**Background**

An integrator that equips research submersibles needs a seabed filtration sampler for an institute that studies microbes at cold seeps. The submersible sets it down on mud or a shell bed and leaves. The sampler draws seawater through a membrane, fixes what the membrane holds, and waits to be fetched. It has no tether and does not move by itself.

**Goals**

- Take standard 142 mm membranes, and filter at least 0.7 L/min through a clean one.
- Filter for 3 hours on a charge, at 2 °C, drawing no more than 40 W.
- Carry 2 L of fixative, and 5 kg of sampling gear besides.
- Keep the sea off the membrane on the way down, after fixing and if the power fails.
- Show the pilot a marker at least 0.8 m above the seabed.
- Let a manipulator or a hand cut all power in one action, with less than 30 N. Water in the electrics must cut the power too.
- Be charged and programmed for each dive without being opened. Deck crew change the membrane and clean the pump with hand tools, and the electrics stay closed.

**Constraints**

- Depth 4,500 m; 2 °C at depth, 40 °C on deck.
- Stand on slopes of up to 10°.
- Fit a basket bay of 800 x 300 x 500 mm, marker and line stowed apart.
- At most 30 kg in air, ready to dive.
- The manipulator closes on a 17 mm bar with two prongs, each 50 mm wide and 40 mm apart. Recovery pulls straight up with 1,000 N.
- Ten units a year, at a build cost of at most 15,000 euros each.
- The maker is a small workshop for underwater instruments. It can't pay for moulds or dies, and its machines cut a piece from one side at a time.

## Design

## What 4,500 metres asks

The sea presses with about 46 MPa (1,040 kg/m³ x 9.81 x 4,500 m). Anything hollow must resist that or be filled. Plastics also shrink more than steel in cold and depth, so their joints need play. The other load cases are 1,000 N up at the handle, about four times the weight of 25 kg, and 5 kg of payload at the same factor: 5 x 9.81 x 4 = 196 N.

| Choice | Taken | Rejected, and why |
|---|---|---|
| Electrics | oil-filled boxes at sea pressure | Dry boxes: an 88 mm wide aluminium lid at 180 MPa needs 88 x √(46/360) = 31 mm. Titanium tubes would strain the price |
| Frame | two plates with cross bars | Welded 25 x 2 round steel tube: 4.7 m of edges weigh 5.3 kg, against 3.9 kg for plates and cross bars, and each mount is welded on |
| Boxes | in line | Side by side: 2 x 114 leaves 12 of the 240 mm inside, too little for leads. Stacked: about 100 mm more makes 547 mm, over the bay |
| Pump | behind the membrane | Ahead of it, wear from gears and seal lands in the sample |
| Oil reserve | spring piston | A plain bladder gives no pressure above the sea, so a leak lets water in |

## One line between two plates

The side plates are 12 mm HDPE, 640 x 265, and stand on the ground. They lie 240 mm apart. Battery box and control box stand in line on a deck between them, and the pump is bolted to the control box's rear wall. The filter hangs above the battery box, the compensator above the control box, and the fixative bag lies over the rear end. Windows in the plates open onto meter and valve.

The deck's rails end 1 mm above the ground, so they help to carry the sampler once the plates sink in. The lowest cross bar is steel, as it is the first of the bars to meet the shells.

The deck is 12 mm acetal with drain slots. If one 42 mm strip between slots took the whole 196 N in the middle of its 118 mm span, it would see 5.8 N m / 1,008 mm³ = 6 MPa.

## Lifting by one bar

The crossbar is 17 mm hexagon, 170 long, so both prongs fit beside the post. Each puts 500 N on it, 45 mm from the middle. At the post's hole that gives 22.5 N m / 290 mm³, about 80 MPa in 316 steel.

The foot's flange carries the load out to screws 90 mm from the middle. At the edge of its block the 50 x 6 section sees 500 N x 50 mm / 300 mm³ = 83 MPa. Four M6 screws pass 250 N each into the plates. HDPE creeps under a screw, so steel sleeves take the clamping. They press on the plate with 250 / (8.5 x 12) = 2.5 MPa.

## Electrics in oil

Seven pouch cells give 25.9 V and 168 Wh. No part on the boards may have a cavity. Both boxes and the motor's room share 1.5 L of thin white oil.

The compensator's 70 mm piston travels 36 mm, which is 138 mL; it is filled to 128. Oil and cells should shrink by about 70 mL, and trapped air by 27. That leaves 31 mL, an estimate still to be tested. The 2.9 N/mm spring pushes with 81 to 186 N on 3,848 mm²: 21 to 48 kPa above the sea, less about 9 for the ring's friction. A relief valve opens at 70 kPa.

A magnet in a rubber plug holds the power on through a potted switch, so pulling the plug cuts off pump, valve and controller. A leak probe in each box does the same. On a 10° slope, water that reaches the middle of the control box's floor stands about 40 x tan 10° = 7 mm higher at the controller board's low edge. Its pins are about 10 mm up, but down the diagonal the water stands 55 x tan 10° = 10 mm higher, so the standoffs must be longer. In the battery box it rises 57 x tan 10° = 10 mm from the probe to the farthest cell, whose tab starts 8 mm up: a second probe is needed on that side.

## Keeping the sample clean

Seawater passes strainer, valve, membrane, meter and pump, then a check valve. The three-way valve opens the intake only while its coil is on. At rest it joins the filter to the bag, which also makes up for the water's shrinkage on the way down.

The filter stands on the plates and the meter on the battery box, and the plates shrink by about 1.3 mm. So the stem between them slides in O-rings, with 2.5 mm of end float.

## A pump the size of its flow

Two gears of module 0.5, 20 teeth and 10 mm width move 2π x 0.5² x 20 x 10 = 314 mm³ a turn, or 0.94 L/min at 3,000 rpm before leakage. Suction is limited to 150 kPa and the check valve takes 20, so 2 bar covers both. The pressure needs 0.314 mL x 0.2 MPa / 2π = 0.010 N m. With friction and the oil's drag I expect 0.034, to be tested. The motor gives 0.040, directly and without a reducer. Its shaft seal is the only rotating one.

The steel pinion runs in the acetal body with 0.1 mm of play, of which about 0.07 should remain at depth.

## Pieces cut from stock

At ten a year everything comes from sheet, bar, block or wire. Most work is from one side; holes in edges and walls are drilled in jigs.

| Pieces | Material | Process |
|---|---|---|
| Side plates; marker | HDPE; PP | routed |
| Deck, rails, compensator bridge | acetal | routed from 12 mm sheet |
| Top and lower bars, filter lid, compensator cap, piston, pump body and cover | acetal | turned, some milled after |
| Filter brackets, intake hanger, cell trays | acetal | milled |
| Pump gear; pinion | acetal; 316 | turned, hobbed |
| Boxes, lids, pump barrel | aluminium 6061-T6 | milled, hard anodised |
| Motor plate, intake nozzle | aluminium 6061-T6 | turned |
| Filter base, compensator barrel | clear polycarbonate | turned, the base milled after |
| Handle post, crossbar | 316 | sawn hexagon, the post's ends turned, TIG welded |
| Handle bridge, foot | 316 | milled |
| Keel bar, stem | 316 | turned |
| Screen, data plate | 316 | laser cut |
| Spring | stainless 304 | coiled |
| Cell pads; boards | foam; FR4 | laser cut; etched |

Bought: motor, cells, valve, meter, connectors, sensors, seals, fittings, bag and rope. A zinc anode protects each box.

## Leads and hoses

Water runs in 8 x 5 tube with push-in fittings. The leads between the boxes, and to valve and meter, run in five clips along the boxes' sides. Power, supply, service and sensor sockets differ in ways or gender, so no plug fits another's socket. The service socket takes charger and serial line.

## Building and servicing

Boxes and pump are built on the bench. The control box goes onto the deck first, then the battery box slides onto the link hose. Plates, top bars and bridges close round them; filter, compensator and handle drop in from above. Oil is pumped in while the unit is rocked and four bleed screws are shut in turn.

Between dives six bolts free the filter's lid. The pump's cover has four screws of its own, so it comes off while the oil stays in.

## Check

- Size: met, 671 x 271 x 447 mm over nozzle, plates, screw heads and handle, in a bay of 800 x 300 x 500.
- Mass: 25 kg estimated; to be weighed.
- Recovery pull: met in calculation, 83 MPa against about 205 at yield; the welds are to be proof-loaded.
- Jaws: met, 17 mm bar; the prongs span 140 of its 170 mm.
- Payload 5 kg: open. The deck takes it at 6 MPa, but the model counts filter, pump, valve and bag as this gear. The buyer must say whether more is meant: that would make 25 + 5 = 30 kg, the limit, before the mount it needs, so weight would have to be saved elsewhere. The ties of the full bag are to be tested.
- 142 mm membrane: met, in a 142.5 mm seat.
- 0.7 L/min: to be tested; 0.94 swept. A clogged membrane may bring it to about 0.5.
- Power: to be tested. I expect about 35 W on a full pack: motor 28, valve 6, sensors 1. With the driver's limit at 1.3 A it could reach 45, which is over the 40 allowed. So the limit is set at 1.1 A: 1.1 A x 29.4 V + 7 W = 39 W, which still gives the motor its 0.040 N m but no peak above it. Both the draw and a cold start are to be tested at 1.1 A.
- 3 hours: to be tested at 2 °C. If the cold takes a quarter of the pack, 126 Wh / 40 W = 3.15 h.
- Fixative: not shown yet, as 2.08 L leaves only 4%. Counted straight between its seven sections, the drawn bag holds 190 + 570 + 660 + 445 + 195 + 18 = 2,078 mL; what the real one holds is to be measured, and its pattern enlarged if that is under 2 L.
- Sea kept off the membrane: by the valve's rest position and the check valve; to be tested.
- Marker: met in still water, lower edge at 0.89 m; a current pulls it lower. The buyer has yet to name the current, which then sets the marker's thickness. Its 271 cm³ of solid polypropylene floats at any depth.
- Power cut: about 15 N expected; to be tested. Leak cut-off: missed on a 10° slope until standoffs and probes are changed; then to be tested.
- Closed charging, programming and servicing: met, by service socket, filter lid and pump cover.
- Slope: met. 447 x tan 10° = 79 mm, inside the 132 mm half width.
- Depth and temperatures: to be tested in a pressure tank and on a hot deck, where warm oil may escape through the relief valve: from 20 to 40 °C it grows by about 1,500 x 0.0007 x 20 = 21 mL, with room for 10. A smaller filling, and the reserve it leaves, must be worked out.
- Cost: not costed; due before release, against the 15,000 euros. Oil-filled boxes, routed plates and a small pump of our own serve it.

The trade-offs I accept: the motor has only 15% of torque in hand. Oil filled without vacuum keeps some air, which uses up reserve. The 304 spring stands in seawater and needs regular inspection; as it can pit there, I accept it only until a more resistant alloy replaces it. The soft bag has only 4% of room beyond its 2 L: one of 2.5 L would overhang the plates by 40 mm, where a knock in the bay or on deck could tear it and splash the crew with fixative. So it ends 9 mm inside the plates' rear ends and slopes down with their corners. The pilot must grip the handle centrally.

design.py (build123d, millimetres) builds the pieces and their assembly, and ends with product, the parts list, where each made piece names the folder of its shop programs. Its other words: bodies: what moves as one, the first standing still; joins: how the copies of a body hold; joints: a tree, each at 0 in the pose drawn; stops: copies that meet at the end of a range; couples: gears, screws, belts and cables; springs: their two ends; cables: drawn only; order: each copy with the way it comes from, and how far; show: about six seconds of the product at work; yearly: how many are made in a year; spec: the ratings, loads, sizes and flows of such a product; drives: what moves each axis; tools: tool points with their payload. Part 1 of 3:

FILE: design.py
"""Deep-sea seabed sampler. A submersible sets it down by its handle, and it stands on its side plates while it filters seawater
through a membrane and fixes the sample. The intake end (-X) is its front."""
import math

from build123d import *


# ---- Threads and seals
PITCH = {2.5: 0.45, 3: 0.5, 4: 0.7, 5: 0.8, 6: 1, 10: 1.5}
CLEAR = {2.5: 2.9, 3: 3.4, 4: 4.5, 5: 5.5, 6: 6.6}
SUNK = {3: 6.72, 6: 13.44}  # ISO 10642 heads
PORT_D, PORT_PITCH, PORT_CORE, PORT_STUD = 9.73, 0.907, 8.8, 6  # G1/8, for 8 mm push-in fittings
UNF_D, UNF_PITCH, UNF_CORE = 11.11, 1.27, 9.9  # 7/16-20 UNF, for bulkhead connectors of up to 8 pins
BLEED_D, BLEED_L = 5, 10  # a bleed screw stands at each high point of the oil
GLAND = {1.5: (2.1, 1.15), 2: (2.8, 1.5), 2.5: (3.4, 1.95)}  # O-ring cord: groove width and depth
LEAD_IN = 0.5

# ---- Side plates and cross bars
PLATE_L, PLATE_H, PLATE_T = 640, 265, 12
INSIDE = 120  # from the middle to each plate
TOP_CUT, BOTTOM_CUT, CORNER_R = 70, 42, 35
WINDOW_IN, WINDOW_OUT, WINDOW_SILL, WINDOW_TOP, WINDOW_CUT, WINDOW_R = 40, 252, 133, 210, 40, 22
RIB_PITCH, RIB_COUNT, RIB_R, RIB_DEPTH = 10, 26, 4, 0.6
LABEL_X, LABEL_Z, LABEL_L, LABEL_H, LABEL_T = 183, 65, 144, 56, 1
LABEL_SCREWS, LABEL_PILOT = (134, 46), 1.7
BAR_X, TOP_BAR_Z, LOW_BAR_Z, BAR_D, LOW_BAR_D = 295, 165, 45, 20, 26
KEEL_X, KEEL_Z, KEEL_D = 160, 12, 16
END_THREAD = 15

# ---- Handle and marker
BRIDGE_W, BRIDGE_T, BRIDGE_Z, BRIDGE_SCREW = 50, 16, 249, 17
LIMITER_D = 8.5  # steel sleeves let the screws of bridge and keel clamp metal on metal
FOOT_L, FOOT_W, FOOT_T, FOOT_FLANGE_W, FOOT_FLANGE_T, FOOT_SCREWS = 44, 80, 18, 200, 6, (30, 180)
FOOT_Z = BRIDGE_Z + BRIDGE_T / 2
POST_AF, POST_L, POST_SPIGOT, POST_PIN = 22, 155, (16, 16), (8, 8)
GRIP_AF, GRIP_L = 17, 170  # 17 mm bar for a manipulator's jaws
GRIP_Z = FOOT_Z + FOOT_T + POST_L + GRIP_AF / 2
MARKER_D, MARKER_T, MARKER_Z, MARKER_HOLE, MARKER_RIM, ROPE_D = 170, 12, 975, 12, 10, 7

# ---- Deck, on two rails that hang on the lower bars
RAIL_IN, RAIL_T, RAIL_END, RAIL_BOTTOM, RAIL_TOP, RAIL_CUT, RAIL_R = 59, 12, 313, 1, 63, 30, 12
DECK_X0, DECK_X1, DECK_Z, DECK_T = -270, 148, 9, 12
DECK_SCREWS, DECK_SCREW_Z = (-240, -70, 100), DECK_Z + DECK_T / 2
DECK_HOLE, BOX_WASHER = 6.6, (5.3, 15, 1.2)  # cold and depth shrink the deck 0.5 more than a box, from its middle to a screw

# ---- Oil-filled boxes: box and lid are of one alloy, so they shrink alike
BOX_W, BOX_Z, BOX_H, BOX_WALL, BOX_FLOOR, BOX_R, ROOM_R = 114, DECK_Z + DECK_T, 92, 13, 12, 8, 11
BATTERY_X, BATTERY_L, CONTROL_X, CONTROL_L = -132, 184, 95, 146
BOX_TOP, FLOOR_Z = BOX_Z + BOX_H, BOX_Z + BOX_FLOOR
LID_T, LID_SEAL_INSET, LID_SCREW_INSET = 8, 9.6, (8, 4.5)
LID_SHORT = 0.5  # at each end, so that the pump's flange bears on the box alone
LID_TOP = BOX_TOP + LID_T
BATTERY_PAD, BATTERY_PAD_X, BATTERY_BLEED = (105, 64, 16), 6, (42, 12)
CONTROL_PAD, CONTROL_PAD_AT, CONTROL_BLEED = (70, 72, 13), (-2, 8), (26, 20)
BATTERY_FEET, CONTROL_FEET, FOOT_Y = (-82, 82), (-63, 43), 50.5
POWER_SOCKET, SERVICE_SOCKET = (0, 98), (38, 98)  # y and z on the battery box's front wall
ARMING_PORT, LINK_PORT, RELIEF_PORT, FILL_PORT = (-32, 98), (27, 45), (-28, 97), (-20, 73)
SUPPLY_SOCKET, SENSOR_SOCKET = (18, 50), (-18, 50)  # on the control box's rear wall
# No plug fits another's socket: power 8 ways and female, supply 8 and male, service 5, valve and meter 6
POWER_WAYS, SERVICE_WAYS, SENSOR_WAYS, CONTACT_D, CONTACT_L, CONTACT_PCD, SOCKET_L = 8, 5, 6, 1.6, 8, 9, 24
POWER_TAIL, SIGNAL_TAIL = 5.5, 4.5  # the bundles of 5 A wires behind the sockets
DEPTH_PORT, LID_PORT = (0, 52), (-48, -32)
PROBE, PROBE_PIN, PROBE_LEAD_Z, TRAY_PROBE = (10, 8, 4), (1.5, 3, 0.5), 2.5, (73, 22)  # leak probe; its electrodes' diameter, length and gap to the floor
SWITCH_D, SWITCH_L, ARMING_PLUG_D, ARMING_PLUG_L, ARMING_GRIP, ARMING_TAB = 13, 24, 19, 34, 16, 22
ARMING_VENT = 2  # lets the sea in under the plug, so that it pulls off at depth
ANODE_D, ANODE_T, ANODE_SEAT, ANODE_Z = 40, 14, 9, 86
SUPPLY_LEAD_Z, SENSOR_LEAD_Z, CRADLE_H, CRADLE_SEAT, LEAD_D = 80, 98, 8, 4.3, 7
BATTERY_CLIPS = ((-60, SUPPLY_LEAD_Z), (72, SUPPLY_LEAD_Z), (72, SENSOR_LEAD_Z))
CONTROL_CLIPS = ((50, SUPPLY_LEAD_Z), (50, SENSOR_LEAD_Z))
# Combs of foam part the cells and a grid of it lies on them: they may swell by a tenth and be 1 mm too high, and air rises between the fingers
CELL, CELL_COUNT, CELL_PITCH, CELL_X, CELL_SEAT, CELL_ROOM = (120, 10, 50), 7, 11.8, -3, 3, (121.4, 81.4, 2.2)
CELL_PAD, TOP_PAD, TOP_PAD_GAP = (CELL[0], CELL[2], 2), (CELL[0], 80, 3), 2
PAD_FINGER, PAD_FINGER_X, PAD_SPINE = 8, 35, 4
TRAY_L, TRAY_W, TRAY_R, TRAY_T = 156, 86, 10, 10
TIE_X, TIE_FRONT_Y, TIE_REAR_Y, TIE_BORE_D, TIE_BORE, TRAY_SCREW_X = 70, 20, 37, 8, 7, 71
TRAY_HOLE, TRAY_WASHER = 4.5, (3.2, 9, 0.8)  # cold and depth shrink the lower tray 0.7 more than the box, from screw to screw
TRAY_NOTCH, TAIL_NOTCH, NOTCH_R = (14, 24), (34, 26), 6  # depth and width, at the upper tray's rear and front
TRAY_VENTS, TRAY_VENT_W, TRAY_VENT_R = ((0, 56), (49, 14)), 68, 5  # middle and length of the windows that let the air out of its seat
CELL_Z = FLOOR_Z + TRAY_T - CELL_SEAT
TOP_TRAY_Z = CELL_Z + CELL[2] - CELL_SEAT
PILLAR_L = CELL[2] - 2 * CELL_SEAT  # the tie screws clamp pillars, not cells
BOARD_T, BOARD_HOLE, SPACER_L = 1.6, 3.2, 4
LOW_STANDOFF, TALL_STANDOFF = 12, 25
POWER_BOARD, POWER_BOARD_R, POWER_HOLES = (80, 76), 3, (70, 66)
OUTPUT_PLUG_Y, SERVICE_PLUG_Y, SWITCH_PLUG_Y, CELL_PLUG_Y, TAP_PLUG_Y = -3, 20, -22, -18, 12
CONTROLLER_BOARD, CONTROLLER_BOARD_R, DRIVER_BOARD, DRIVER_BOARD_R, BOARD_SPAN = (80, 76), 3, (28, 82), 2, (60, 56)
POWER_BOARD_Z = TOP_TRAY_Z + TRAY_T + SPACER_L
CONTROLLER_Z = FLOOR_Z + LOW_STANDOFF
DRIVER_X, DRIVER_Z = -BOARD_SPAN[0] / 2, CONTROLLER_Z + BOARD_T + TALL_STANDOFF
DRIVER_PLUG_Y, LEAD_PLUG, SUPPLY_PLUG_Y, SENSOR_PLUG_Y, DEPTH_PLUG, PROBE_PLUG_Y = 36.5, (-11, -26), 12, -13, (-35, 0), 14
PACK_VOLTS = 25.9

# ---- Filter holder for 142 mm membranes
FILTER_X, FILTER_D, FILTER_Z, FILTER_PCD, FILTER_BOLTS = -144, 200, 239, 176, 6
FILTER_LID_T, FILTER_FLANGE_T, FILTER_BOSS_D, FILTER_H = 15, 22, 150, 46
MEMBRANE_D, MEMBRANE_T, SCREEN_D, SCREEN_T, SCREEN_HOLE, SCREEN_PITCH, OPEN_D = 142, 0.2, 126.2, 3, 6, 11, 126
SCREEN_SEAT_D = 127.4  # cold and depth shrink it 0.7 more than the steel screen
MESH_D, MESH_T = 127, 0.3  # carries the membrane over the screen's holes
SCREEN_Z = -MEMBRANE_T - MESH_T - SCREEN_T
FILTER_RINGS = (132, 154)  # both rings lie face up in the base
HEADROOM, RIM_HEADROOM, CROWN_D, FILTER_VENT = 4, 1.5, 46, (0, 18)  # the lid's roof rises to its inlet and its vent
DRAIN_D, DRAIN_DEPTH, DRAIN_RIB_W, DRAIN_RIBS = 120, 4, 4, ((16.5, 46), (38.5, 68))  # radius and arc of the ribs under the screen
FILTER_WASHER = (6.4, 12, 1.6)  # ISO 7089
INSERT_D, INSERT_L, INSERT_SUNK = 10, 14, 0.5  # steel threads for the lid's bolts
DOWEL_D, DOWEL_FIT, DOWEL_SLIP, FILTER_DOWEL_L, FILTER_DOWEL_SEAT = 6, 5.98, 6.2, 20, 12
SCREEN_KEY, SCREEN_KEY_HOLE, SCREEN_KEY_SEAT = (4 * SCREEN_PITCH, 0), 6.5, 14  # a third dowel stands in one of the screen's holes
BRACKET_X, BRACKET_T, BRACKET_SCREWS, BRACKET_REACH, BRACKET_SHELF, BRACKET_TOP = 54, 20, (225, 254), 55, 10, 267
BRACKET_BOLT_Y = 75
SHELF_Z = FILTER_Z - FILTER_FLANGE_T
STEM_D, STEM_BORE, STEM_SEAT, STEM_RING = 12, 6, 11, 3
STEM_PLAY, STEM_WAIST, STEM_FLOAT = 0.15, 11, 2.5  # it rocks on two short lands and floats endwise, as the plates shrink by 1.3 at depth
METER_D, METER_H, METER_EARS, METER_PORT_Z, METER_FLAT = 42, 26, 52, 11, 19
METER_Z = LID_TOP + BATTERY_PAD[2]
STEM_Z = METER_Z + METER_H - STEM_SEAT + STEM_FLOAT / 2
STEM_L = FILTER_Z - FILTER_H + STEM_SEAT - STEM_FLOAT / 2 - STEM_Z

# ---- Compensator: it holds 138 mL and is filled to 128. At 4500 m the 1.5 L of white mineral oil and the cells shrink by 70 mL, and the air
# left in (20 mL in the foam and 20 in corners, 27 at the filling pressure) collapses: 31 mL stay in hand.
# The oil is ISO VG 5 and no thicker, as the pump's motor runs in it: cold and at depth it drags with 0.002 N m
COMP_X, COMP_D, COMP_PCD, COMP_CAP_T, COMP_SPIGOT, COMP_BLEED = 95, 96, 87, 10, 2, (-20, 18)
COMP_BRIDGE_W, COMP_BRIDGE_T, COMP_BRIDGE_Z, COMP_BRIDGE_SCREW = 46, 12, 218, 15
COMP_BARREL_D, COMP_BORE, COMP_FLANGE_T, COMP_DEPTH, COMP_FLOOR, COMP_VENT = 78, 70, 5, 66, 5, 20
COMP_Z = COMP_BRIDGE_Z + COMP_BRIDGE_T / 2 + COMP_FLANGE_T
COMP_RING, PISTON_H, PISTON_CROWN, PISTON_RING_Z, PISTON_STROKE = 73, 28, 3, -10, 36
COMP_SPRING, SPRING_SEAT_D, SPRING_SEAT = (3.5, 54, 3.5, 92), 55, 3  # wire, outside, active coils, free length; 2.9 N/mm: 21 to 48 kPa
PISTON_PLAY = 0.5  # soaked and on a hot deck, the acetal grows 0.36 more than its bore
PISTON_GLAND = 2.1  # 16% squeeze: it slides with 36 N against the spring's 80 or more
PISTON_Z = COMP_Z - COMP_SPIGOT - PISTON_STROKE / 2

# ---- Gear pump, measured from the control box's rear wall: 0.31 mL a turn, and 0.032 N m at 2 bar with its friction
PUMP_Z, PUMP_D, PUMP_COLLAR_D, PUMP_COLLAR_L, PUMP_PCD = 99, 66, 70, 15, 54
PUMP_FLANGE, PUMP_FLANGE_DROP, PUMP_BARREL_L, PUMP_BODY_L, PUMP_COVER_L = (90, 70, 13), 1, 38, 30, 12
PUMP_SCREWS, PUMP_BLEED_Z = ((-39, 8), (39, 8), (-30, -28), (30, -28)), 7
PUMP_ROOM, PUMP_FLOOR, PUMP_RING, COVER_RING = 42, 4, 44, 39
PUMP_WAY_D, PUMP_WAY_Y, PUMP_WAY_RING = 20, -4, 24  # the motor's 8-way plug passes through
# Body and cover each have four screws on disc springs. These are drawn up by 0.3, to 200 N, and the acetal under them shrinks by 0.07
BODY_SEAT_Z, BODY_BORE_D, PUMP_THREAD, PUMP_WASHER, DISC_SPRING, DISC_FITTED = 8, 8.2, 13, (4.3, 8, 0.5), (4.2, 8, 0.4), 0.45
PUMP_SEAL_D, PUMP_SEAL_DEPTH, SEAL_W, PUMP_SHAFT, PUMP_JOURNAL, JOURNAL_L = 16, 14, 7, 6, 4, 4
MODULE, GEAR_TEETH, GEAR_W, BACKLASH = 0.5, 20, 10, 0.06
GEAR_GAP, GEAR_D = MODULE * GEAR_TEETH, MODULE * (GEAR_TEETH + 2)
# At 4500 m and 2 C the acetal shrinks 0.54% more than the steel. That leaves 0.07 of play in the bearing and in the idler's bore,
# 0.08 in the cover's journal, 0.07 over the pinion's tips and 0.09 at its ends; the idler's ends keep theirs
JOURNAL_PLAY, TIP_PLAY, PINION_END_PLAY, GEAR_END_PLAY = 0.1, 0.1, 0.14, 0.08
PUMP_BEARING, GEAR_BORE = PUMP_SHAFT + JOURNAL_PLAY, PUMP_JOURNAL + JOURNAL_PLAY  # the seal and the idler's pin take standard shafts
PUMP_LOBE, PUMP_DUCT, PUMP_DUCT_X, PUMP_PORT_X, PUMP_PORT_DEPTH = 5, 3.5, 7.5, 10, 7
SUCTION_PORT, SUCTION_WAY, COVER_DOWEL = (9, 12), (4, 3), (-8, 12)
PUMP_MOTOR_D, PUMP_MOTOR_L, PUMP_MOTOR_PCD, MOTOR_BOSS_D, MOTOR_BOSS_L, MOTOR_SHOULDER = 32, 18, 24, 16, 4, 5
MOTOR_PLATE_T, MOTOR_PLATE_PCD, MOTOR_PLATE_BORE, MOTOR_SCREW_BORE_D, MOTOR_SCREW_BORE = 6, 37, 12, 6, 3.3
MOTOR_SPIGOT_L, MOTOR_SPIGOT_PLAY = 6, 0.03
TANG_W, TANG_L, TANG_PLAY = 2, 3.5, 0.2  # the slot takes 0.1 of offset; boss, spigot and run-out add up to 0.075
PINION_Z, BOSS_SEAT_Z = MOTOR_SHOULDER - MOTOR_PLATE_T, MOTOR_BOSS_L + 0.5 - MOTOR_PLATE_T
GEAR_Z = PUMP_BODY_L - GEAR_W
SEAL_WAY_W, SEAL_WAY_DEPTH = 3, 2.5

# ---- Valve, intake, bag and tubes
VALVE, VALVE_Y, VALVE_SCREWS, VALVE_PORTS = (34, 90, 18), 20, ((8, -3), (8, 19)), (-14, 8, 30)
COIL_D, COIL_Y, COIL_H = 22, 53, 48
VALVE_Z = LID_TOP + CONTROL_PAD[2]
HANGER_W, HANGER_T, HANGER_TOP, INTAKE_Z = 32, 20, 22, 120
HANGER_PIN_DROP, HANGER_PIN_L, HANGER_PIN_SEAT = 26, 18, 11  # a dowel into the plate keeps the hanger from swinging
NOZZLE_D, NOZZLE_NECK, NOZZLE_L, NOZZLE_BORE, NOZZLE_STUD, NOZZLE_RELIEF, NOZZLE_WAIST = 14, 10, 40, 5, 22, 8.4, (5, 33)
STRAINER_D, STRAINER_T, STRAINER_GRIP, STRAINER_OPEN, STRAINER_ROOM = 11, 2, 0.1, 9, 3  # in the nozzle's mouth
BAG_ROWS = ((166, 55, 207, 253), (186, 92, 153, 265), (215, 106, 135, 266), (246, 108, 147, 261),
            (274, 106, 169, 239), (300, 96, 190, 213), (311, 66, 195, 203))  # it stays inside the plates' sloping rear corners  # x, half width, underside, top
TAP_AT, TAP_OUTLET_Z, TAP_TOP, BAG_TIE_Y = (246, 8, 257), 21, 33, 45
CORNER_TIE_Z, CORNER_TIE_W, CORNER_TIE_T, CORNER_TIE_HEAD, BAG_EAR = 224, 4.8, 1.3, (5.6, 8, 7.9), (3, 16, 22)
HOSE_D, HOSE_BORE, HOSE_BEND, FITTING_L, HOSE_SEAT, ELBOW_H = 8, 5, 24, 21, 6, 14  # its wall bears 6 bar of suction
FITTING_BORE, PLUG_L, SLEEVE_L = 6, 62, 52

UP, DOWN = (Align.CENTER, Align.CENTER, Align.MIN), (Align.CENTER, Align.CENTER, Align.MAX)
X, Y, Z = Vector(1, 0, 0), Vector(0, 1, 0), Vector(0, 0, 1)
SIDES = (-1, 1)


# ---- Shared features
def place(at, z=Z, x=None):
    return Location(Plane(origin=at, z_dir=z, x_dir=x))


def circle_points(pcd, count, start=45):
    turns = [math.radians(start + 360 * k / count) for k in range(count)]
    return [(pcd / 2 * math.cos(t), pcd / 2 * math.sin(t)) for t in turns]


def corners(length, width):
    return [(i * length / 2, j * width / 2) for i in SIDES for j in SIDES]


def on_face(points, z, way=Z):
    return [place((x, y, z), way) for x, y in points]


def outline(points):
    """A polygon through (x, y, corner radius)."""
    with BuildSketch() as sketch:
        make_face(Wire.make_polygon([p[:2] for p in points]).edges())
        for x, y, r in points:
            if r:
                fillet(sketch.vertices().sort_by_distance((x, y, 0))[0], r)
    face = sketch.face()
    return face if face.normal_at().Z > 0 else -face


def half_section(outside, inside=None, lead_in=LEAD_IN):
    """Half the section of a turned piece, with a lead-in on each outer corner.
    Each list runs z, diameter, z, diameter, ... z upward; a pair of diameters is a cone."""
    def rim(row):
        ends = lambda d: d if isinstance(d, tuple) else (d, d)
        return [(d / 2, z) for k in range(1, len(row), 2) for d, z in zip(ends(row[k]), (row[k - 1], row[k + 1]))]
    points = rim(outside) + rim(inside or [outside[0], 0, outside[-1]])[::-1]
    points = [Vector(p) for k, p in enumerate(points) if p != points[k - 1]]
    broken = []
    for a, b, c in zip(points[-1:] + points, points, points[1:] + points[:1]):
        u, v = b - a, c - b
        if lead_in and b.X > 0 and u.normalized().cross(v.normalized()).Z > 0.999 and min(u.length, v.length) > 2.5 * lead_in:
            broken += [b - u.normalized() * lead_in, b + v.normalized() * lead_in]
        else:
            broken.append(b)
    return Face(Wire.make_polygon([(p.X, 0, p.Y) for p in broken]))


def bore(places, d, depth):
    with Locations(*places):
        Cylinder(d / 2, depth, align=DOWN, mode=Mode.SUBTRACT)


def tapped(places, d, depth):
    """Blind threads, drilled three pitches deeper."""
    bore(places, d, depth)
    bore(places, d - PITCH[d], depth + 3 * PITCH[d])


def drilled(places, d, depth):
    """Blind holes that end in the drill's point."""
    bore(places, d, depth)
    with Locations(*[at * Pos(0, 0, -depth) for at in places]):
        Cone(0, d / 2, 0.3 * d, align=DOWN, mode=Mode.SUBTRACT)


def reamed(places, d, depth):
    bore(places, d, depth)
    bore(places, round(d, 1) - 0.2, depth + 0.5)


def countersunk(places, d, depth):
    bore(places, CLEAR[d], depth)
    with Locations(*places):
        Cone(d / 2, SUNK[d] / 2, (SUNK[d] - d) / 2, align=DOWN, mode=Mode.SUBTRACT)


def groove(z, root, width, rim):
    with BuildSketch(Plane.XY.offset(z - width / 2)) as band:
        Circle(rim / 2 + 1)
        Circle(root / 2, mode=Mode.SUBTRACT)
    extrude(band.sketch, width, mode=Mode.SUBTRACT)


def shaft_gland(z, seat, cord, depth=None):
    groove(z, seat - 2 * (depth or GLAND[cord][1]), GLAND[cord][0], seat)


def face_gland(at, way, ring, cord):
    width, depth = GLAND[cord]
    with BuildSketch(Plane(origin=at, z_dir=way)) as band:
        Circle((ring + cord + width) / 2)
        Circle((ring + cord - width) / 2, mode=Mode.SUBTRACT)
    extrude(band.sketch, -depth, mode=Mode.SUBTRACT)


def in_gland(at, way, cord):
    return place(Vector(at) - way * (GLAND[cord][1] - cord / 2), way)


def bends(points, radius):
    """Where a run through these corners enters and leaves each bend: (point, direction)."""
    points = [Vector(p) for p in points]
    ways = [(b - a).normalized() for a, b in zip(points, points[1:])]
    marks = [(points[0], ways[0])]
    for corner, u, v in zip(points[1:], ways, ways[1:]):
        back = radius * math.tan(math.radians(u.get_angle(v)) / 2)
        marks += [(corner - u * back, u), (corner + v * back, v)]
    return marks + [(points[-1], ways[-1])]


def run(points, radius):
    marks = bends(points, radius)
    return Wire([Edge.make_tangent_arc(a, u, b) if k % 2 else Edge.make_line(a, b) for k, ((a, u), (b, _)) in enumerate(zip(marks, marks[1:]))])


# ---- Frame
SLEEVED_SCREWS = [(KEEL_X, KEEL_Z), *[(s * BRIDGE_SCREW, BRIDGE_Z) for s in SIDES]]
PLATE_SCREWS = [*[(s * BAR_X, z) for s in SIDES for z in (TOP_BAR_Z, LOW_BAR_Z)],
                *SLEEVED_SCREWS, *[(COMP_X + s * COMP_BRIDGE_SCREW, COMP_BRIDGE_Z) for s in SIDES],
                *[(FILTER_X + s * BRACKET_X, z) for s in SIDES for z in BRACKET_SCREWS]]
RIB_LINES = [PLATE_H / 2 + (k - (RIB_COUNT - 1) / 2) * RIB_PITCH for k in range(RIB_COUNT)]


def make_side_plate():
    end = PLATE_L / 2
    half = [(end - BOTTOM_CUT, 0), (end, BOTTOM_CUT), (end, PLATE_H - TOP_CUT), (end - TOP_CUT, PLATE_H)]
    window = [(WINDOW_IN, WINDOW_SILL), (WINDOW_OUT, WINDOW_SILL), (WINDOW_OUT, WINDOW_TOP - WINDOW_CUT),
              (WINDOW_OUT - WINDOW_CUT, WINDOW_TOP), (WINDOW_IN, WINDOW_TOP)]
    with BuildPart() as plate:
        extrude(outline([(x, z, CORNER_R) for x, z in half] + [(-x, z, CORNER_R) for x, z in half[::-1]]), PLATE_T)
        for s in SIDES:
            extrude(outline([(s * x, z, WINDOW_R) for x, z in window]), PLATE_T, mode=Mode.SUBTRACT)
        bore(on_face(PLATE_SCREWS, PLATE_T), CLEAR[6], PLATE_T)
        bore(on_face(SLEEVED_SCREWS, PLATE_T), LIMITER_D, PLATE_T)
    return plate.part


def make_ribbed_plate():
    plain = make_side_plate()
    with BuildPart() as plate:
        add(plain)
        with Locations(*[place((0, z, PLATE_T + RIB_R - RIB_DEPTH), X, Y) for z in RIB_LINES]):
            Cylinder(RIB_R, PLATE_L + 2, mode=Mode.SUBTRACT)
        bore(on_face([(LABEL_X + x, LABEL_Z + z) for x, z in corners(*LABEL_SCREWS)], PLATE_T), LABEL_PILOT, 8)
        drilled(on_face([(-BAR_X, TOP_BAR_Z - HANGER_PIN_DROP)], 0, -Z), DOWEL_SLIP, HANGER_PIN_L - HANGER_PIN_SEAT + 0.5)
    return plate.part


def cross_bar(steps):
    with BuildPart() as bar:
        revolve(half_section(steps), Axis.Z)
        tapped([place((0, 0, s * INSIDE), Z * s) for s in SIDES], 6, END_THREAD)
    return bar.part


def make_top_bar():
    return cross_bar([-INSIDE, BAR_D, INSIDE])


def make_lower_bar():
    """Its shoulders centre the deck rails between the side plates."""
    return cross_bar([-INSIDE, BAR_D - 0.1, -RAIL_IN, LOW_BAR_D, RAIL_IN, BAR_D - 0.1, INSIDE])


def make_keel_bar():
    """Of steel, as it is the first cross bar to meet the shells."""
    return cross_bar([-INSIDE, KEEL_D, INSIDE])


def bridge_ends(offset, z):
    return [place((i * offset, s * INSIDE, z), Y * s) for s in SIDES for i in SIDES]


def make_handle_bridge():
    with BuildPart() as bridge:
        Box(BRIDGE_W, 2 * INSIDE, BRIDGE_T)
        bore(on_face(corners(*FOOT_SCREWS), BRIDGE_T / 2), 6, BRIDGE_T)
        tapped(bridge_ends(BRIDGE_SCREW, 0), 6, END_THREAD)
    return bridge.part


def make_handle_foot():
    with BuildPart() as foot:
        with BuildSketch():
            RectangleRounded(BRIDGE_W, FOOT_FLANGE_W, 4)
        extrude(amount=FOOT_FLANGE_T)
        with BuildSketch():
            RectangleRounded(FOOT_L, FOOT_W, 4)
        extrude(amount=FOOT_T)
        bore(on_face([(0, 0)], FOOT_T), POST_SPIGOT[0], FOOT_T)
        countersunk(on_face(corners(*FOOT_SCREWS), FOOT_FLANGE_T), 6, FOOT_FLANGE_T)
    return foot.part


def make_handle_post():
    with BuildPart() as post:
        with BuildSketch():
            RegularPolygon(POST_AF / 2, 6, major_radius=False)
        extrude(amount=POST_L)
        revolve(half_section([-POST_SPIGOT[1], POST_SPIGOT[0] - 0.2, POST_L / 2, POST_PIN[0] - 0.2, POST_L + POST_PIN[1]]), Axis.Z)
    return post.part


def crossbar_ends():
    across, end = (GRIP_AF - 1, GRIP_AF + 3), GRIP_L / 2
    with BuildPart() as ends:
        revolve(half_section([-end, across, 2 - end, across[1], end - 2, across[::-1], end]).rotate(Axis.Y, 90), Axis.X)
    return ends.part


def make_crossbar():
    chamfers = crossbar_ends()
    with BuildPart() as bar:
        with BuildSketch(Plane.YZ):
            RegularPolygon(GRIP_AF / 2, 6, major_radius=False)
        extrude(amount=GRIP_L / 2, both=True)
        add(chamfers, mode=Mode.INTERSECT)
        drilled([place((0, 0, -GRIP_AF / 2), -Z)], POST_PIN[0], POST_PIN[1] + 1)
    return bar.part


MARKER_EYE = MARKER_RIM + MARKER_HOLE / 2 - MARKER_D / 2


def make_marker():
    with BuildPart() as marker:
        Cylinder(MARKER_D / 2, MARKER_T, align=UP)
        bore(on_face([(0, MARKER_EYE)], MARKER_T), MARKER_HOLE, MARKER_T)
    return marker.part


# ---- Deck
BOX_FEET = [(at + x, s * FOOT_Y) for at, feet in ((BATTERY_X, BATTERY_FEET), (CONTROL_X, CONTROL_FEET)) for x in feet for s in SIDES]
DRAINS = [((DECK_X0 + DECK_X1) / 2 + 72 * k, 0) for k in range(-2, 3)]


def make_deck_rail():
    half = [(RAIL_END - RAIL_CUT, RAIL_BOTTOM), (RAIL_END, RAIL_BOTTOM + RAIL_CUT), (RAIL_END, RAIL_TOP)]
    with BuildPart() as rail:
        extrude(outline([(x, z, RAIL_R) for x, z in half] + [(-x, z, RAIL_R) for x, z in half[::-1]]), RAIL_T)
        bore(on_face([(s * BAR_X, LOW_BAR_Z) for s in SIDES], RAIL_T), BAR_D, RAIL_T)
        bore(on_face([(KEEL_X, KEEL_Z)], RAIL_T), KEEL_D + 0.5, RAIL_T)
        bore(on_face([(x, DECK_SCREW_Z) for x in DECK_SCREWS], RAIL_T), CLEAR[6], RAIL_T)
    return rail.part


def make_deck():
    with BuildPart() as deck:
        with BuildSketch():
            with Locations(((DECK_X0 + DECK_X1) / 2, 0)):
                RectangleRounded(DECK_X1 - DECK_X0, 2 * RAIL_IN, 4)
            with Locations(*DRAINS):
                SlotOverall(60, 30, rotation=90, mode=Mode.SUBTRACT)
        extrude(amount=DECK_T)
        bore(on_face(BOX_FEET, DECK_T), DECK_HOLE, DECK_T)
        tapped([place((x, s * RAIL_IN, DECK_T / 2), Y * s) for x in DECK_SCREWS for s in SIDES], 6, END_THREAD)
    return deck.part


# ---- Boxes, each about the middle of its underside
def lid_screws(length):
    x, y = length / 2 - LID_SCREW_INSET[0], BOX_W / 2 - LID_SCREW_INSET[1]
    return [(i * x, s * y) for i in ((-1, 0, 1) if length == BATTERY_L else SIDES) for s in SIDES]


def lid_seal_line(length, grow=0):
    inset = LID_SEAL_INSET - grow
    return outline([(i * (length / 2 - inset), j * (BOX_W / 2 - inset), ROOM_R + BOX_WALL - inset) for i, j in ((-1, -1), (1, -1), (1, 1), (-1, 1))])


def on_wall(length, side, spot):
    return place((side * length / 2, spot[0], spot[1] - BOX_Z), X * side)


def cradles(clips):
    return [place((x, BOX_W / 2, z - BOX_Z), Y, X) for x, z in clips]


ANODE = place((0, -BOX_W / 2, ANODE_Z - BOX_Z), -Y, X)


def oil_box(length, feet, clips):
    width, depth = GLAND[2]
    gland = Pos(0, 0, BOX_H) * (lid_seal_line(length, width / 2) - lid_seal_line(length, -width / 2))
    with BuildPart() as box:
        with BuildSketch():
            RectangleRounded(length, BOX_W, BOX_R)
        extrude(amount=BOX_H)
        with BuildSketch(Plane.XY.offset(BOX_FLOOR)):
            RectangleRounded(length - 2 * BOX_WALL, BOX_W - 2 * BOX_WALL, ROOM_R)
        extrude(amount=BOX_H, mode=Mode.SUBTRACT)
        extrude(gland, depth, dir=-Z, mode=Mode.SUBTRACT)
        tapped(on_face(lid_screws(length), BOX_H), 4, 10)
        tapped(on_face([(x, s * FOOT_Y) for x in feet for s in SIDES], 0, -Z), 5, 15)
        tapped(cradles(clips), 3, 8.6)
        tapped([ANODE], 4, 8.5)
    return box.part


def make_battery_box():
    shell = oil_box(BATTERY_L, BATTERY_FEET, BATTERY_CLIPS)
    with BuildPart() as box:
        add(shell)
        bore([on_wall(BATTERY_L, -1, spot) for spot in (POWER_SOCKET, SERVICE_SOCKET)], UNF_D, BOX_WALL + ROOM_R)
        bore([on_wall(BATTERY_L, 1, spot) for spot in (LINK_PORT, RELIEF_PORT)], PORT_D, BOX_WALL + 1)
        bore([on_wall(BATTERY_L, -1, spot) for spot in (ARMING_PORT, FILL_PORT)], PORT_D, BOX_WALL + ROOM_R)
        tapped(on_face([(s * TRAY_SCREW_X, 0) for s in SIDES], BOX_FLOOR), 3, 7)
    return box.part


DRIVER_HOLES = [(0, s * BOARD_SPAN[1] / 2) for s in SIDES]
STANDOFFS = corners(*BOARD_SPAN)


def make_control_box():
    shell = oil_box(CONTROL_L, CONTROL_FEET, CONTROL_CLIPS)
    with BuildPart() as box:
        add(shell)
        bore([on_wall(CONTROL_L, 1, spot) for spot in (SUPPLY_SOCKET, SENSOR_SOCKET)], UNF_D, BOX_WALL + 1)
        bore([on_wall(CONTROL_L, -1, spot) for spot in (LINK_PORT, DEPTH_PORT)], PORT_D, BOX_WALL + 1)
        bore([on_wall(CONTROL_L, 1, (0, PUMP_Z + PUMP_WAY_Y))], PUMP_WAY_D, BOX_WALL + 1)
        tapped([on_wall(CONTROL_L, 1, (y, PUMP_Z + z)) for y, z in PUMP_SCREWS], 4, 8.5)
        tapped(on_face([*STANDOFFS, (0, 0)], BOX_FLOOR), 3, 7)  # the leak probe stands in the middle
    return box.part


def box_lid(length, pad, pad_at, bleed):
    with BuildPart() as lid:
        with BuildSketch():
            RectangleRounded(length - 2 * LID_SHORT, BOX_W, BOX_R)
        extrude(amount=LID_T)
        with BuildSketch(Plane.XY.offset(LID_T)):
            with Locations(pad_at):
                RectangleRounded(pad[0], pad[1], 4)
        extrude(amount=pad[2])
        bore(on_face(lid_screws(length), LID_T), CLEAR[4], LID_T)
        bore(on_face([bleed], LID_T + pad[2]), BLEED_D, LID_T + pad[2])
    return lid.part


def make_battery_lid():
    plain = box_lid(BATTERY_L, BATTERY_PAD, (BATTERY_PAD_X, 0), BATTERY_BLEED)
    with BuildPart() as lid:
        add(plain)
        tapped(on_face([(FILTER_X - BATTERY_X, s * METER_EARS / 2) for s in SIDES], LID_T + BATTERY_PAD[2]), 4, 10)
        with BuildSketch():  # headroom for the power board's plugs
            with Locations((BATTERY_PAD_X, 0)):
                RectangleRounded(BATTERY_PAD[0] - 16, BATTERY_PAD[1] - 26, 7)
        extrude(amount=BATTERY_PAD[2] + 2, mode=Mode.SUBTRACT)
    return lid.part


def make_control_lid():
    plain = box_lid(CONTROL_L, CONTROL_PAD, CONTROL_PAD_AT, CONTROL_BLEED)
    with BuildPart() as lid:
        add(plain)
        tapped(on_face(VALVE_SCREWS, LID_T + CONTROL_PAD[2]), 4, 9)
        bore(on_face([LID_PORT], LID_T), PORT_D, LID_T)
    return lid.part


CELLS = [(CELL_X, (k - (CELL_COUNT - 1) / 2) * CELL_PITCH) for k in range(CELL_COUNT)]
TIES = [(x, s * y) for x, y in ((-TIE_X, TIE_FRONT_Y), (TIE_X, TIE_REAR_Y)) for s in SIDES]


def cell_tray(seat_z, depth):
    with BuildPart() as tray:
        with BuildSketch():
            RectangleRounded(TRAY_L, TRAY_W, TRAY_R)
        extrude(amount=TRAY_T)
        with BuildSketch(Plane.XY.offset(seat_z)):
            with Locations((CELL_X, 0)):
                RectangleRounded(*CELL_ROOM)
        extrude(amount=depth, mode=Mode.SUBTRACT)
    return tray.part


def make_lower_tray():
    plain = cell_tray(TRAY_T - CELL_SEAT, CELL_SEAT)
    with BuildPart() as tray:
        add(plain)
        bore(on_face(TIES, TRAY_T), 4, TRAY_T)
        bore(on_face([TRAY_PROBE], TRAY_T), 3, TRAY_T)
        bore(on_face([(s * TRAY_SCREW_X, 0) for s in SIDES], TRAY_T), TRAY_HOLE, TRAY_T)
    return tray.part


def upper_tray_blank():
    return cell_tray(0, CELL_SEAT + TOP_PAD_GAP)


def make_upper_tray():
    plain = upper_tray_blank()
    with BuildPart() as tray:
        add(plain)
        with BuildSketch():
            with Locations((TRAY_L / 2, 0)):  # for the cells' leads
                RectangleRounded(2 * TRAY_NOTCH[0], TRAY_NOTCH[1], NOTCH_R)
            with Locations(*[(-TRAY_L / 2, 2 * k * TIE_FRONT_Y) for k in (-1, 0, 1)]):  # for the tails of both sockets and the arming switch
                RectangleRounded(2 * TAIL_NOTCH[0], TAIL_NOTCH[1], NOTCH_R)
            for x, length in TRAY_VENTS:
                with Locations((x, 0)):
                    RectangleRounded(length, TRAY_VENT_W, TRAY_VENT_R)
        extrude(amount=TRAY_T, mode=Mode.SUBTRACT)
        bore(on_face(TIES, TRAY_T), CLEAR[4], TRAY_T)
        bore(on_face(TIES, TRAY_T), TIE_BORE_D, TIE_BORE)
        bore(on_face(corners(*POWER_HOLES), TRAY_T), 3, TRAY_T)
    return tray.part


def foam_pad(length, width, thickness, spines):
    with BuildPart() as pad:
        with BuildSketch() as grid:
            with Locations(*[(0, y) for y in spines]):
                Rectangle(length, PAD_SPINE)
            with GridLocations(2 * PAD_FINGER_X, 0, 2, 1):
                Rectangle(PAD_FINGER, width)
            fillet(grid.vertices(), 1)
        extrude(amount=thickness)
    return pad.part


def make_cell_pad():
    """Its spine lies in the lower tray's seat."""
    return foam_pad(*CELL_PAD, [(PAD_SPINE - CELL_PAD[1]) / 2])


def make_top_pad():
    """Its spines lie along two cells, clear of the gaps."""
    return foam_pad(*TOP_PAD, [s * 2 * CELL_PITCH for s in SIDES])


def bare_board(size, radius, holes):
    with BuildPart() as board:
        with BuildSketch():
            RectangleRounded(*size, radius)
        extrude(amount=BOARD_T)
        bore(on_face(holes, BOARD_T), BOARD_HOLE, BOARD_T)
    return board.part


def make_power_board():
    return bare_board(POWER_BOARD, POWER_BOARD_R, corners(*POWER_HOLES))


def make_controller_board():
    return bare_board(CONTROLLER_BOARD, CONTROLLER_BOARD_R, STANDOFFS)


def make_driver_board():
    return bare_board(DRIVER_BOARD, DRIVER_BOARD_R, DRIVER_HOLES)


# ---- Filter holder, about the plane of its membrane
FILTER_BOLT_SPOTS, FILTER_DOWELS = circle_points(FILTER_PCD, FILTER_BOLTS, 0), circle_points(FILTER_PCD, 2, 180 / FILTER_BOLTS)


def filter_base_blank():
    with BuildPart() as blank:
        revolve(half_section([-FILTER_H, FILTER_BOSS_D, -FILTER_FLANGE_T, FILTER_D, 0],
                             [-FILTER_H, STEM_D, STEM_SEAT - FILTER_H, STEM_BORE + 3, SCREEN_Z, SCREEN_SEAT_D, -MEMBRANE_T, MEMBRANE_D + 0.5, 0]), Axis.Z)
    return blank.part


def make_filter_base():
    blank = filter_base_blank()
    with BuildPart() as base:
        add(blank)
        with BuildSketch(Plane.XY.offset(SCREEN_Z)):  # the drain, with ribs that carry the screen between its rings of holes
            Circle(DRAIN_D / 2)
            for r, arc in DRAIN_RIBS:
                with PolarLocations(0, 4):
                    SlotArc(Edge.make_circle(r, start_angle=45 - arc / 2, end_angle=45 + arc / 2), DRAIN_RIB_W, mode=Mode.SUBTRACT)
        extrude(amount=-DRAIN_DEPTH, mode=Mode.SUBTRACT)
        for ring, z in zip(FILTER_RINGS, (-MEMBRANE_T, 0)):
            face_gland((0, 0, z), Z, ring, 2.5)
        bore(on_face(FILTER_BOLT_SPOTS, 0), INSERT_D, FILTER_FLANGE_T)
        reamed(on_face(FILTER_DOWELS, 0), DOWEL_FIT, FILTER_DOWEL_SEAT)
        reamed(on_face([SCREEN_KEY], SCREEN_Z - DRAIN_DEPTH), DOWEL_FIT, SCREEN_KEY_SEAT)
        tapped(on_face(corners(2 * BRACKET_X, 2 * BRACKET_BOLT_Y), -FILTER_FLANGE_T, -Z), 5, 12)
    return base.part


def make_filter_lid():
    with BuildPart() as lid:
        revolve(half_section([0, FILTER_D, FILTER_LID_T], [0, OPEN_D, RIM_HEADROOM, (OPEN_D, CROWN_D), HEADROOM, 0, FILTER_LID_T]), Axis.Z)
        bore(on_face([(0, 0)], FILTER_LID_T), PORT_D, FILTER_LID_T)
        bore(on_face([FILTER_VENT], FILTER_LID_T), BLEED_D, FILTER_LID_T)
        bore(on_face(FILTER_BOLT_SPOTS, FILTER_LID_T), CLEAR[6], FILTER_LID_T)
        bore(on_face(FILTER_DOWELS, 0, -Z), DOWEL_SLIP, FILTER_DOWEL_L - FILTER_DOWEL_SEAT + 1)
    return lid.part


SCREEN_HOLES = [(0, 0)] + [p for k in range(1, 6) for p in circle_points(2 * k * SCREEN_PITCH, 6 * k, 0)]


def make_screen():
    with BuildPart() as screen:
        Cylinder(SCREEN_D / 2, SCREEN_T, align=UP)
        bore(on_face(SCREEN_HOLES, SCREEN_T), SCREEN_HOLE, SCREEN_T)
        bore(on_face([SCREEN_KEY], SCREEN_T), SCREEN_KEY_HOLE, SCREEN_T)
    return screen.part


def make_stem():
    with BuildPart() as stem:
        revolve(half_section([0, STEM_D - STEM_PLAY, STEM_L], [0, STEM_BORE, STEM_L]), Axis.Z)
        groove(STEM_L / 2, STEM_WAIST, STEM_L - 4 * STEM_RING, STEM_D)
        for z in (STEM_RING, STEM_L - STEM_RING):
            shaft_gland(z, STEM_D, 1.5)
    return stem.part


def make_filter_bracket():
    """x runs inward from the side plate, y up from the shelf."""
    top = BRACKET_TOP - SHELF_Z
    with BuildPart() as bracket:
        extrude(outline([(0, -BRACKET_SHELF, 0), (BRACKET_REACH, -BRACKET_SHELF, 3), (BRACKET_REACH, 0, 0), (BRACKET_T, 0, 4.5),
                         (BRACKET_T, top, 3), (0, top, 0)]), BRACKET_T / 2, both=True)
        bore([place((0, z - SHELF_Z, 0), -X) for z in BRACKET_SCREWS], 6, BRACKET_T)
        bore([place((INSIDE - BRACKET_BOLT_Y, 0, 0), Y)], CLEAR[5], BRACKET_SHELF)
    return bracket.part


# ---- Compensator
def make_compensator_bridge():
    with BuildPart() as bridge:
        with BuildSketch() as plan:
            Rectangle(COMP_BRIDGE_W, 2 * INSIDE)
            Circle(COMP_D / 2)
            fillet([v for v in plan.vertices() if 1 < abs(v.Y) < INSIDE - 1], 15)
            Circle(COMP_BARREL_D / 2 + 0.2, mode=Mode.SUBTRACT)
        extrude(amount=COMP_BRIDGE_T / 2, both=True)
        bore(on_face(circle_points(COMP_PCD, 4), COMP_BRIDGE_T / 2), 4, COMP_BRIDGE_T)
        tapped(bridge_ends(COMP_BRIDGE_SCREW, 0), 6, END_THREAD)
    return bridge.part


def make_compensator_barrel():
    bottom = -COMP_DEPTH - COMP_FLOOR
    with BuildPart() as barrel:
        revolve(half_section([bottom, COMP_BARREL_D, -COMP_FLANGE_T, COMP_D, 0],
                             [bottom, COMP_VENT, -COMP_DEPTH - SPRING_SEAT, SPRING_SEAT_D, -COMP_DEPTH, COMP_BORE, 0]), Axis.Z)
        bore(on_face(circle_points(COMP_PCD, 4), 0), CLEAR[4], COMP_FLANGE_T)
    return barrel.part


def make_compensator_cap():
    with BuildPart() as cap:
        revolve(half_section([-COMP_SPIGOT, COMP_BORE - 0.2, 0, COMP_D, COMP_CAP_T]), Axis.Z)
        face_gland((0, 0, 0), -Z, COMP_RING, 2)
        bore(on_face([(0, 0)], COMP_CAP_T), PORT_D, COMP_CAP_T + COMP_SPIGOT)
        bore(on_face([COMP_BLEED], COMP_CAP_T), BLEED_D, COMP_CAP_T + COMP_SPIGOT)
        bore(on_face(circle_points(COMP_PCD, 4), COMP_CAP_T), CLEAR[4], COMP_CAP_T)
    return cap.part


def make_piston():
    with BuildPart() as piston:
        revolve(half_section([-PISTON_H, COMP_BORE - PISTON_PLAY, 0], [-PISTON_H, SPRING_SEAT_D, -PISTON_CROWN, 0, 0]), Axis.Z)
        shaft_gland(PISTON_RING_Z, COMP_BORE, 2.5, PISTON_GLAND)
    return piston.part


COMP_SPRING_Z = COMP_Z - COMP_DEPTH - SPRING_SEAT
COMP_FITTED = PISTON_Z - PISTON_CROWN - COMP_SPRING_Z


def make_compensator_spring():
    wire, outside = COMP_SPRING[:2]
    with BuildPart() as coil:
        revolve(half_section([0, outside, COMP_FITTED], [0, outside - 2 * wire, COMP_FITTED], 0), Axis.Z)
    return coil.part


# ---- Gear pump: z along its axis, y up
BODY_SCREWS, COVER_SCREWS = circle_points(PUMP_PCD, 4, 0), circle_points(PUMP_PCD, 4)
MOTOR_SCREWS, MOTOR_PLATE_SCREWS = circle_points(PUMP_MOTOR_PCD, 3, 30), circle_points(MOTOR_PLATE_PCD, 2, 0)
PUMP_PORTS, PUMP_DUCTS = [[(s * x, -GEAR_GAP / 2) for s in SIDES] for x in (PUMP_PORT_X, PUMP_DUCT_X)]
PUMP_BLEED = place((0, PUMP_FLANGE[1] / 2 - PUMP_FLANGE_DROP, PUMP_BLEED_Z), Y, X)


def make_pump_barrel():
    with BuildPart() as barrel:
        with BuildSketch():
            with Locations((0, -PUMP_FLANGE_DROP)):
                RectangleRounded(PUMP_FLANGE[0], PUMP_FLANGE[1], 6)
        extrude(amount=PUMP_FLANGE[2])
        Cylinder(PUMP_D / 2, PUMP_BARREL_L, align=UP)
        bore(on_face([(0, 0)], PUMP_BARREL_L), PUMP_ROOM, PUMP_BARREL_L - PUMP_FLOOR)
        bore(on_face([(0, PUMP_WAY_Y)], PUMP_FLOOR), PUMP_WAY_D, PUMP_FLOOR)  # for oil and the motor's lead
        face_gland((0, PUMP_WAY_Y, 0), -Z, PUMP_WAY_RING, 1.5)
        face_gland((0, 0, PUMP_BARREL_L), Z, PUMP_RING, 1.5)
        bore(on_face(PUMP_SCREWS, PUMP_FLANGE[2]), CLEAR[4], PUMP_FLANGE[2])
        tapped(on_face(BODY_SCREWS, PUMP_BARREL_L), 4, PUMP_THREAD)
        bore([PUMP_BLEED], BLEED_D, PUMP_ROOM / 2)
    return barrel.part

def motor_plate_blank():
    with BuildPart() as blank:
        revolve(half_section([-MOTOR_PLATE_T, PUMP_ROOM - 0.1, 0, PUMP_SEAL_D - MOTOR_SPIGOT_PLAY, MOTOR_SPIGOT_L],
                             [-MOTOR_PLATE_T, MOTOR_BOSS_D, BOSS_SEAT_Z, MOTOR_PLATE_BORE, MOTOR_SPIGOT_L], 0.3), Axis.Z)
    return blank.part


def make_motor_plate():
    """Its recess centres the motor, its spigot stands in the seal's bore, and its rim centres the body in the barrel."""
    blank = motor_plate_blank()
    with BuildPart() as plate:
        add(blank)
        bore(on_face(MOTOR_SCREWS, 0), CLEAR[3], MOTOR_PLATE_T)
        bore(on_face(MOTOR_SCREWS, 0), MOTOR_SCREW_BORE_D, MOTOR_SCREW_BORE)
        bore(on_face([*MOTOR_PLATE_SCREWS, (0, MOTOR_PLATE_PCD / 2)], 0), CLEAR[2.5], MOTOR_PLATE_T)
        with Locations((0, PUMP_SEAL_D / 2)):  # the third hole and this slot let oil to the seal, and its air out
            Box(SEAL_WAY_W, PUMP_SEAL_D, MOTOR_SPIGOT_L, align=UP, mode=Mode.SUBTRACT)
    return plate.part


def pump_body_blank():
    with BuildPart() as blank:
        revolve(half_section([0, PUMP_COLLAR_D, PUMP_COLLAR_L, PUMP_D, PUMP_BODY_L], [0, PUMP_SEAL_D, PUMP_SEAL_DEPTH, PUMP_BEARING, PUMP_BODY_L], 0), Axis.Z)
        chamfer(blank.edges().filter_by(GeomType.CIRCLE).filter_by(lambda e: e.radius > PUMP_SEAL_D / 2 - 1 and (e.center().Z < 1 or e.radius > PUMP_D / 2 + 1)), LEAD_IN)
    return blank.part


def make_pump_body():
    blank = pump_body_blank()
    with BuildPart() as body:
        add(blank)
        with BuildSketch(Plane.XY.offset(GEAR_Z)):  # the gears' chamber, with the inlet and outlet beside the mesh
            with Locations((0, 0), (0, -GEAR_GAP)):
                Circle(GEAR_D / 2 + TIP_PLAY)
            with Locations((0, -GEAR_GAP / 2)):
                SlotCenterToCenter(2 * PUMP_DUCT_X, PUMP_LOBE)
        extrude(amount=GEAR_W, mode=Mode.SUBTRACT)
        with BuildSketch(Plane.XY.offset(PUMP_BODY_L)):  # from the suction valve to the inlet
            SlotCenterPoint(tuple((Vector(SUCTION_PORT) + Vector(PUMP_PORTS[1])) / 2), SUCTION_PORT, SUCTION_WAY[0])
        extrude(amount=-SUCTION_WAY[1], mode=Mode.SUBTRACT)
        reamed(on_face([(0, -GEAR_GAP)], GEAR_Z) + on_face([COVER_DOWEL], PUMP_BODY_L), PUMP_JOURNAL, JOURNAL_L)
        face_gland((0, 0, PUMP_BODY_L), Z, COVER_RING, 1.5)
        bore(on_face(BODY_SCREWS, PUMP_BODY_L), CLEAR[4], PUMP_BODY_L)
        bore(on_face(BODY_SCREWS, PUMP_BODY_L), BODY_BORE_D, PUMP_BODY_L - BODY_SEAT_Z)
        tapped(on_face(COVER_SCREWS, PUMP_BODY_L), 4, PUMP_THREAD)
        tapped(on_face(MOTOR_PLATE_SCREWS, 0, -Z), 2.5, 8)
        with BuildSketch():  # oil passes the motor plate to the seal
            SlotCenterPoint((0, MOTOR_PLATE_PCD / 4), (0, MOTOR_PLATE_PCD / 2), SEAL_WAY_W)
        extrude(amount=SEAL_WAY_DEPTH, mode=Mode.SUBTRACT)
    return body.part


def make_pump_cover():
    """It comes off for cleaning while the oil stays shut in."""
    with BuildPart() as cover:
        revolve(half_section([0, PUMP_D, PUMP_COVER_L]), Axis.Z)
        reamed(on_face([(0, 0), (0, -GEAR_GAP), COVER_DOWEL], 0, -Z), PUMP_JOURNAL, JOURNAL_L + 0.5)
        ports = on_face([*PUMP_PORTS, SUCTION_PORT], PUMP_COVER_L)
        bore(ports, PORT_D, PUMP_PORT_DEPTH)
        bore(ports, PORT_CORE, PUMP_PORT_DEPTH + 2)
        bore(on_face([*PUMP_DUCTS, SUCTION_PORT], 0, -Z), PUMP_DUCT, PUMP_COVER_L - PUMP_PORT_DEPTH - 2)
        bore(on_face(COVER_SCREWS, PUMP_COVER_L), CLEAR[4], PUMP_COVER_L)
    return cover.part


def gear_outline():
    """Involute teeth of 20 degrees, the first on +X."""
    pitch, tip, root = GEAR_GAP / 2, GEAR_D / 2, GEAR_GAP / 2 - 1.25 * MODULE
    base = pitch * math.cos(math.radians(20))
    involute = lambda r: math.tan(math.acos(min(base / r, 1))) - math.acos(min(base / r, 1))
    half = lambda r: (math.pi * MODULE - BACKLASH) / (4 * pitch) + involute(pitch) - involute(r)
    at = lambda r, a: (r * math.cos(a), r * math.sin(a))
    radii, edges = (root, base, pitch, (pitch + tip) / 2, tip), []
    for k in range(GEAR_TEETH):
        a, step = 2 * math.pi * k / GEAR_TEETH, 2 * math.pi / GEAR_TEETH
        rise, fall = [at(r, a - half(r)) for r in radii], [at(r, a + half(r)) for r in radii[::-1]]
        edges += [Edge.make_spline(rise), Edge.make_three_point_arc(rise[-1], at(tip, a), fall[0]), Edge.make_spline(fall),
                  Edge.make_three_point_arc(fall[-1], at(root, a + step / 2), at(root, a + step - half(root)))]
    return Face(Wire(edges))


PINION_FROM, PINION_TO = GEAR_Z + PINION_END_PLAY / 2, PUMP_BODY_L - PINION_END_PLAY / 2
GEAR_FROM, GEAR_TO = GEAR_Z + GEAR_END_PLAY / 2, PUMP_BODY_L - GEAR_END_PLAY / 2


def pinion_blank():
    with BuildPart() as blank:
        revolve(half_section([PINION_Z, PUMP_SHAFT, PINION_FROM, GEAR_D, PINION_TO, PUMP_JOURNAL - JOURNAL_PLAY, PUMP_BODY_L + JOURNAL_L], lead_in=0), Axis.Z)
        chamfer(blank.edges().group_by(Axis.Z)[0] + blank.edges().group_by(Axis.Z)[-1], LEAD_IN)
    return blank.part


def make_pump_pinion():
    blank = pinion_blank()
    with BuildPart() as pinion:
        add(blank)
        extrude(gear_outline(), 2 * PUMP_BODY_L, both=True, mode=Mode.INTERSECT)
        with Locations((0, 0, PINION_Z)):
            Box(GEAR_D, TANG_W + TANG_PLAY, TANG_L, align=UP, mode=Mode.SUBTRACT)
    return pinion.part


def gear_blank():
    with BuildPart() as blank:
        revolve(half_section([GEAR_FROM, GEAR_D, GEAR_TO], [GEAR_FROM, GEAR_BORE, GEAR_TO], 0), Axis.Z)
    return blank.part


def make_pump_gear():
    blank = gear_blank()
    with BuildPart() as gear:
        add(blank)
        extrude(gear_outline(), PUMP_BODY_L, mode=Mode.INTERSECT)
    return gear.part


# ---- Intake
def make_intake_hanger():
    drop = TOP_BAR_Z - INTAKE_Z
    with BuildPart() as hanger:
        extrude(outline([(-HANGER_W / 2, -drop - 12, 3), (HANGER_W / 2, -drop - 12, 3), (HANGER_W / 2, HANGER_TOP, 8), (-HANGER_W / 2, HANGER_TOP, 8)]),
                HANGER_T / 2, both=True)
        bore(on_face([(0, 0)], HANGER_T / 2), BAR_D + 0.2, HANGER_T)
        bore([place((0, HANGER_TOP, 0), Y)], 6, HANGER_TOP)
        reamed(on_face([(0, -HANGER_PIN_DROP)], HANGER_T / 2), DOWEL_FIT, HANGER_PIN_SEAT)
        bore([place((HANGER_W / 2, -drop, 0), X)], PORT_D, HANGER_W)
    return hanger.part


STRAINER_Z = NOZZLE_L - STRAINER_T


def make_intake_nozzle():
    with BuildPart() as nozzle:
        revolve(half_section([-NOZZLE_STUD, (PORT_D - 1.2, PORT_D), 0.6 - NOZZLE_STUD, PORT_D, -2, NOZZLE_RELIEF, 0, NOZZLE_D, NOZZLE_WAIST[0], NOZZLE_NECK, NOZZLE_WAIST[1], NOZZLE_D, NOZZLE_L],
                             [-NOZZLE_STUD, NOZZLE_BORE, STRAINER_Z - STRAINER_ROOM, STRAINER_OPEN, STRAINER_Z, STRAINER_D, NOZZLE_L - 0.3, (STRAINER_D, STRAINER_D + 0.6), NOZZLE_L], 0), Axis.Z)
    return nozzle.part


# ---- Bought parts
def socket_screw(d, length, head, key):
    with BuildPart() as screw:
        revolve(head, Axis.Z)
        Cylinder(d / 2, length, align=DOWN)
        with BuildSketch(Plane.XY.offset(head.bounding_box().max.Z)):
            RegularPolygon(key / 2, 6, major_radius=False)
        extrude(amount=-0.4 * d, mode=Mode.SUBTRACT)
    return screw.part


def make_cap_screw(d, length):
    head, key = {2.5: (4.5, 2), 3: (5.5, 2.5), 4: (7, 3), 5: (8.5, 4), 6: (10, 5)}[d]
    return socket_screw(d, length, half_section([0, head, 0.9 * d, (head, 0.9 * head), d], lead_in=0), key)


def make_plate_screw():
    d, length, r, high, key = 6, 25, 5.25, 3.3, 4
    with BuildLine(Plane.XZ) as dome:
        Polyline((0.48 * r, high), (0, high), (0, 0), (r, 0), (r, 0.15 * high))
        RadiusArc((r, 0.15 * high), (0.48 * r, high), -1.1 * r)
    return socket_screw(d, length, Face(dome.wire()), key)


def make_countersunk_screw(d, length):
    return socket_screw(d, length, half_section([(d - SUNK[d]) / 2, (d, SUNK[d]), 0], lead_in=0), {3: 2, 6: 4}[d])


def make_label_screw():
    with BuildPart() as screw:
        revolve(half_section([-6.5, 2.2, 0, 4, 0.8, (4, 2.6), 1.6], lead_in=0), Axis.Z)
        with Locations((0, 0, 1.6)):
            Box(2, 0.5, 1.6, mode=Mode.SUBTRACT)
            Box(0.5, 2, 1.6, mode=Mode.SUBTRACT)
    return screw.part


def make_set_screw():
    return socket_screw(6, HANGER_TOP - BAR_D / 2, half_section([-3, 6, 0], lead_in=0), 3)
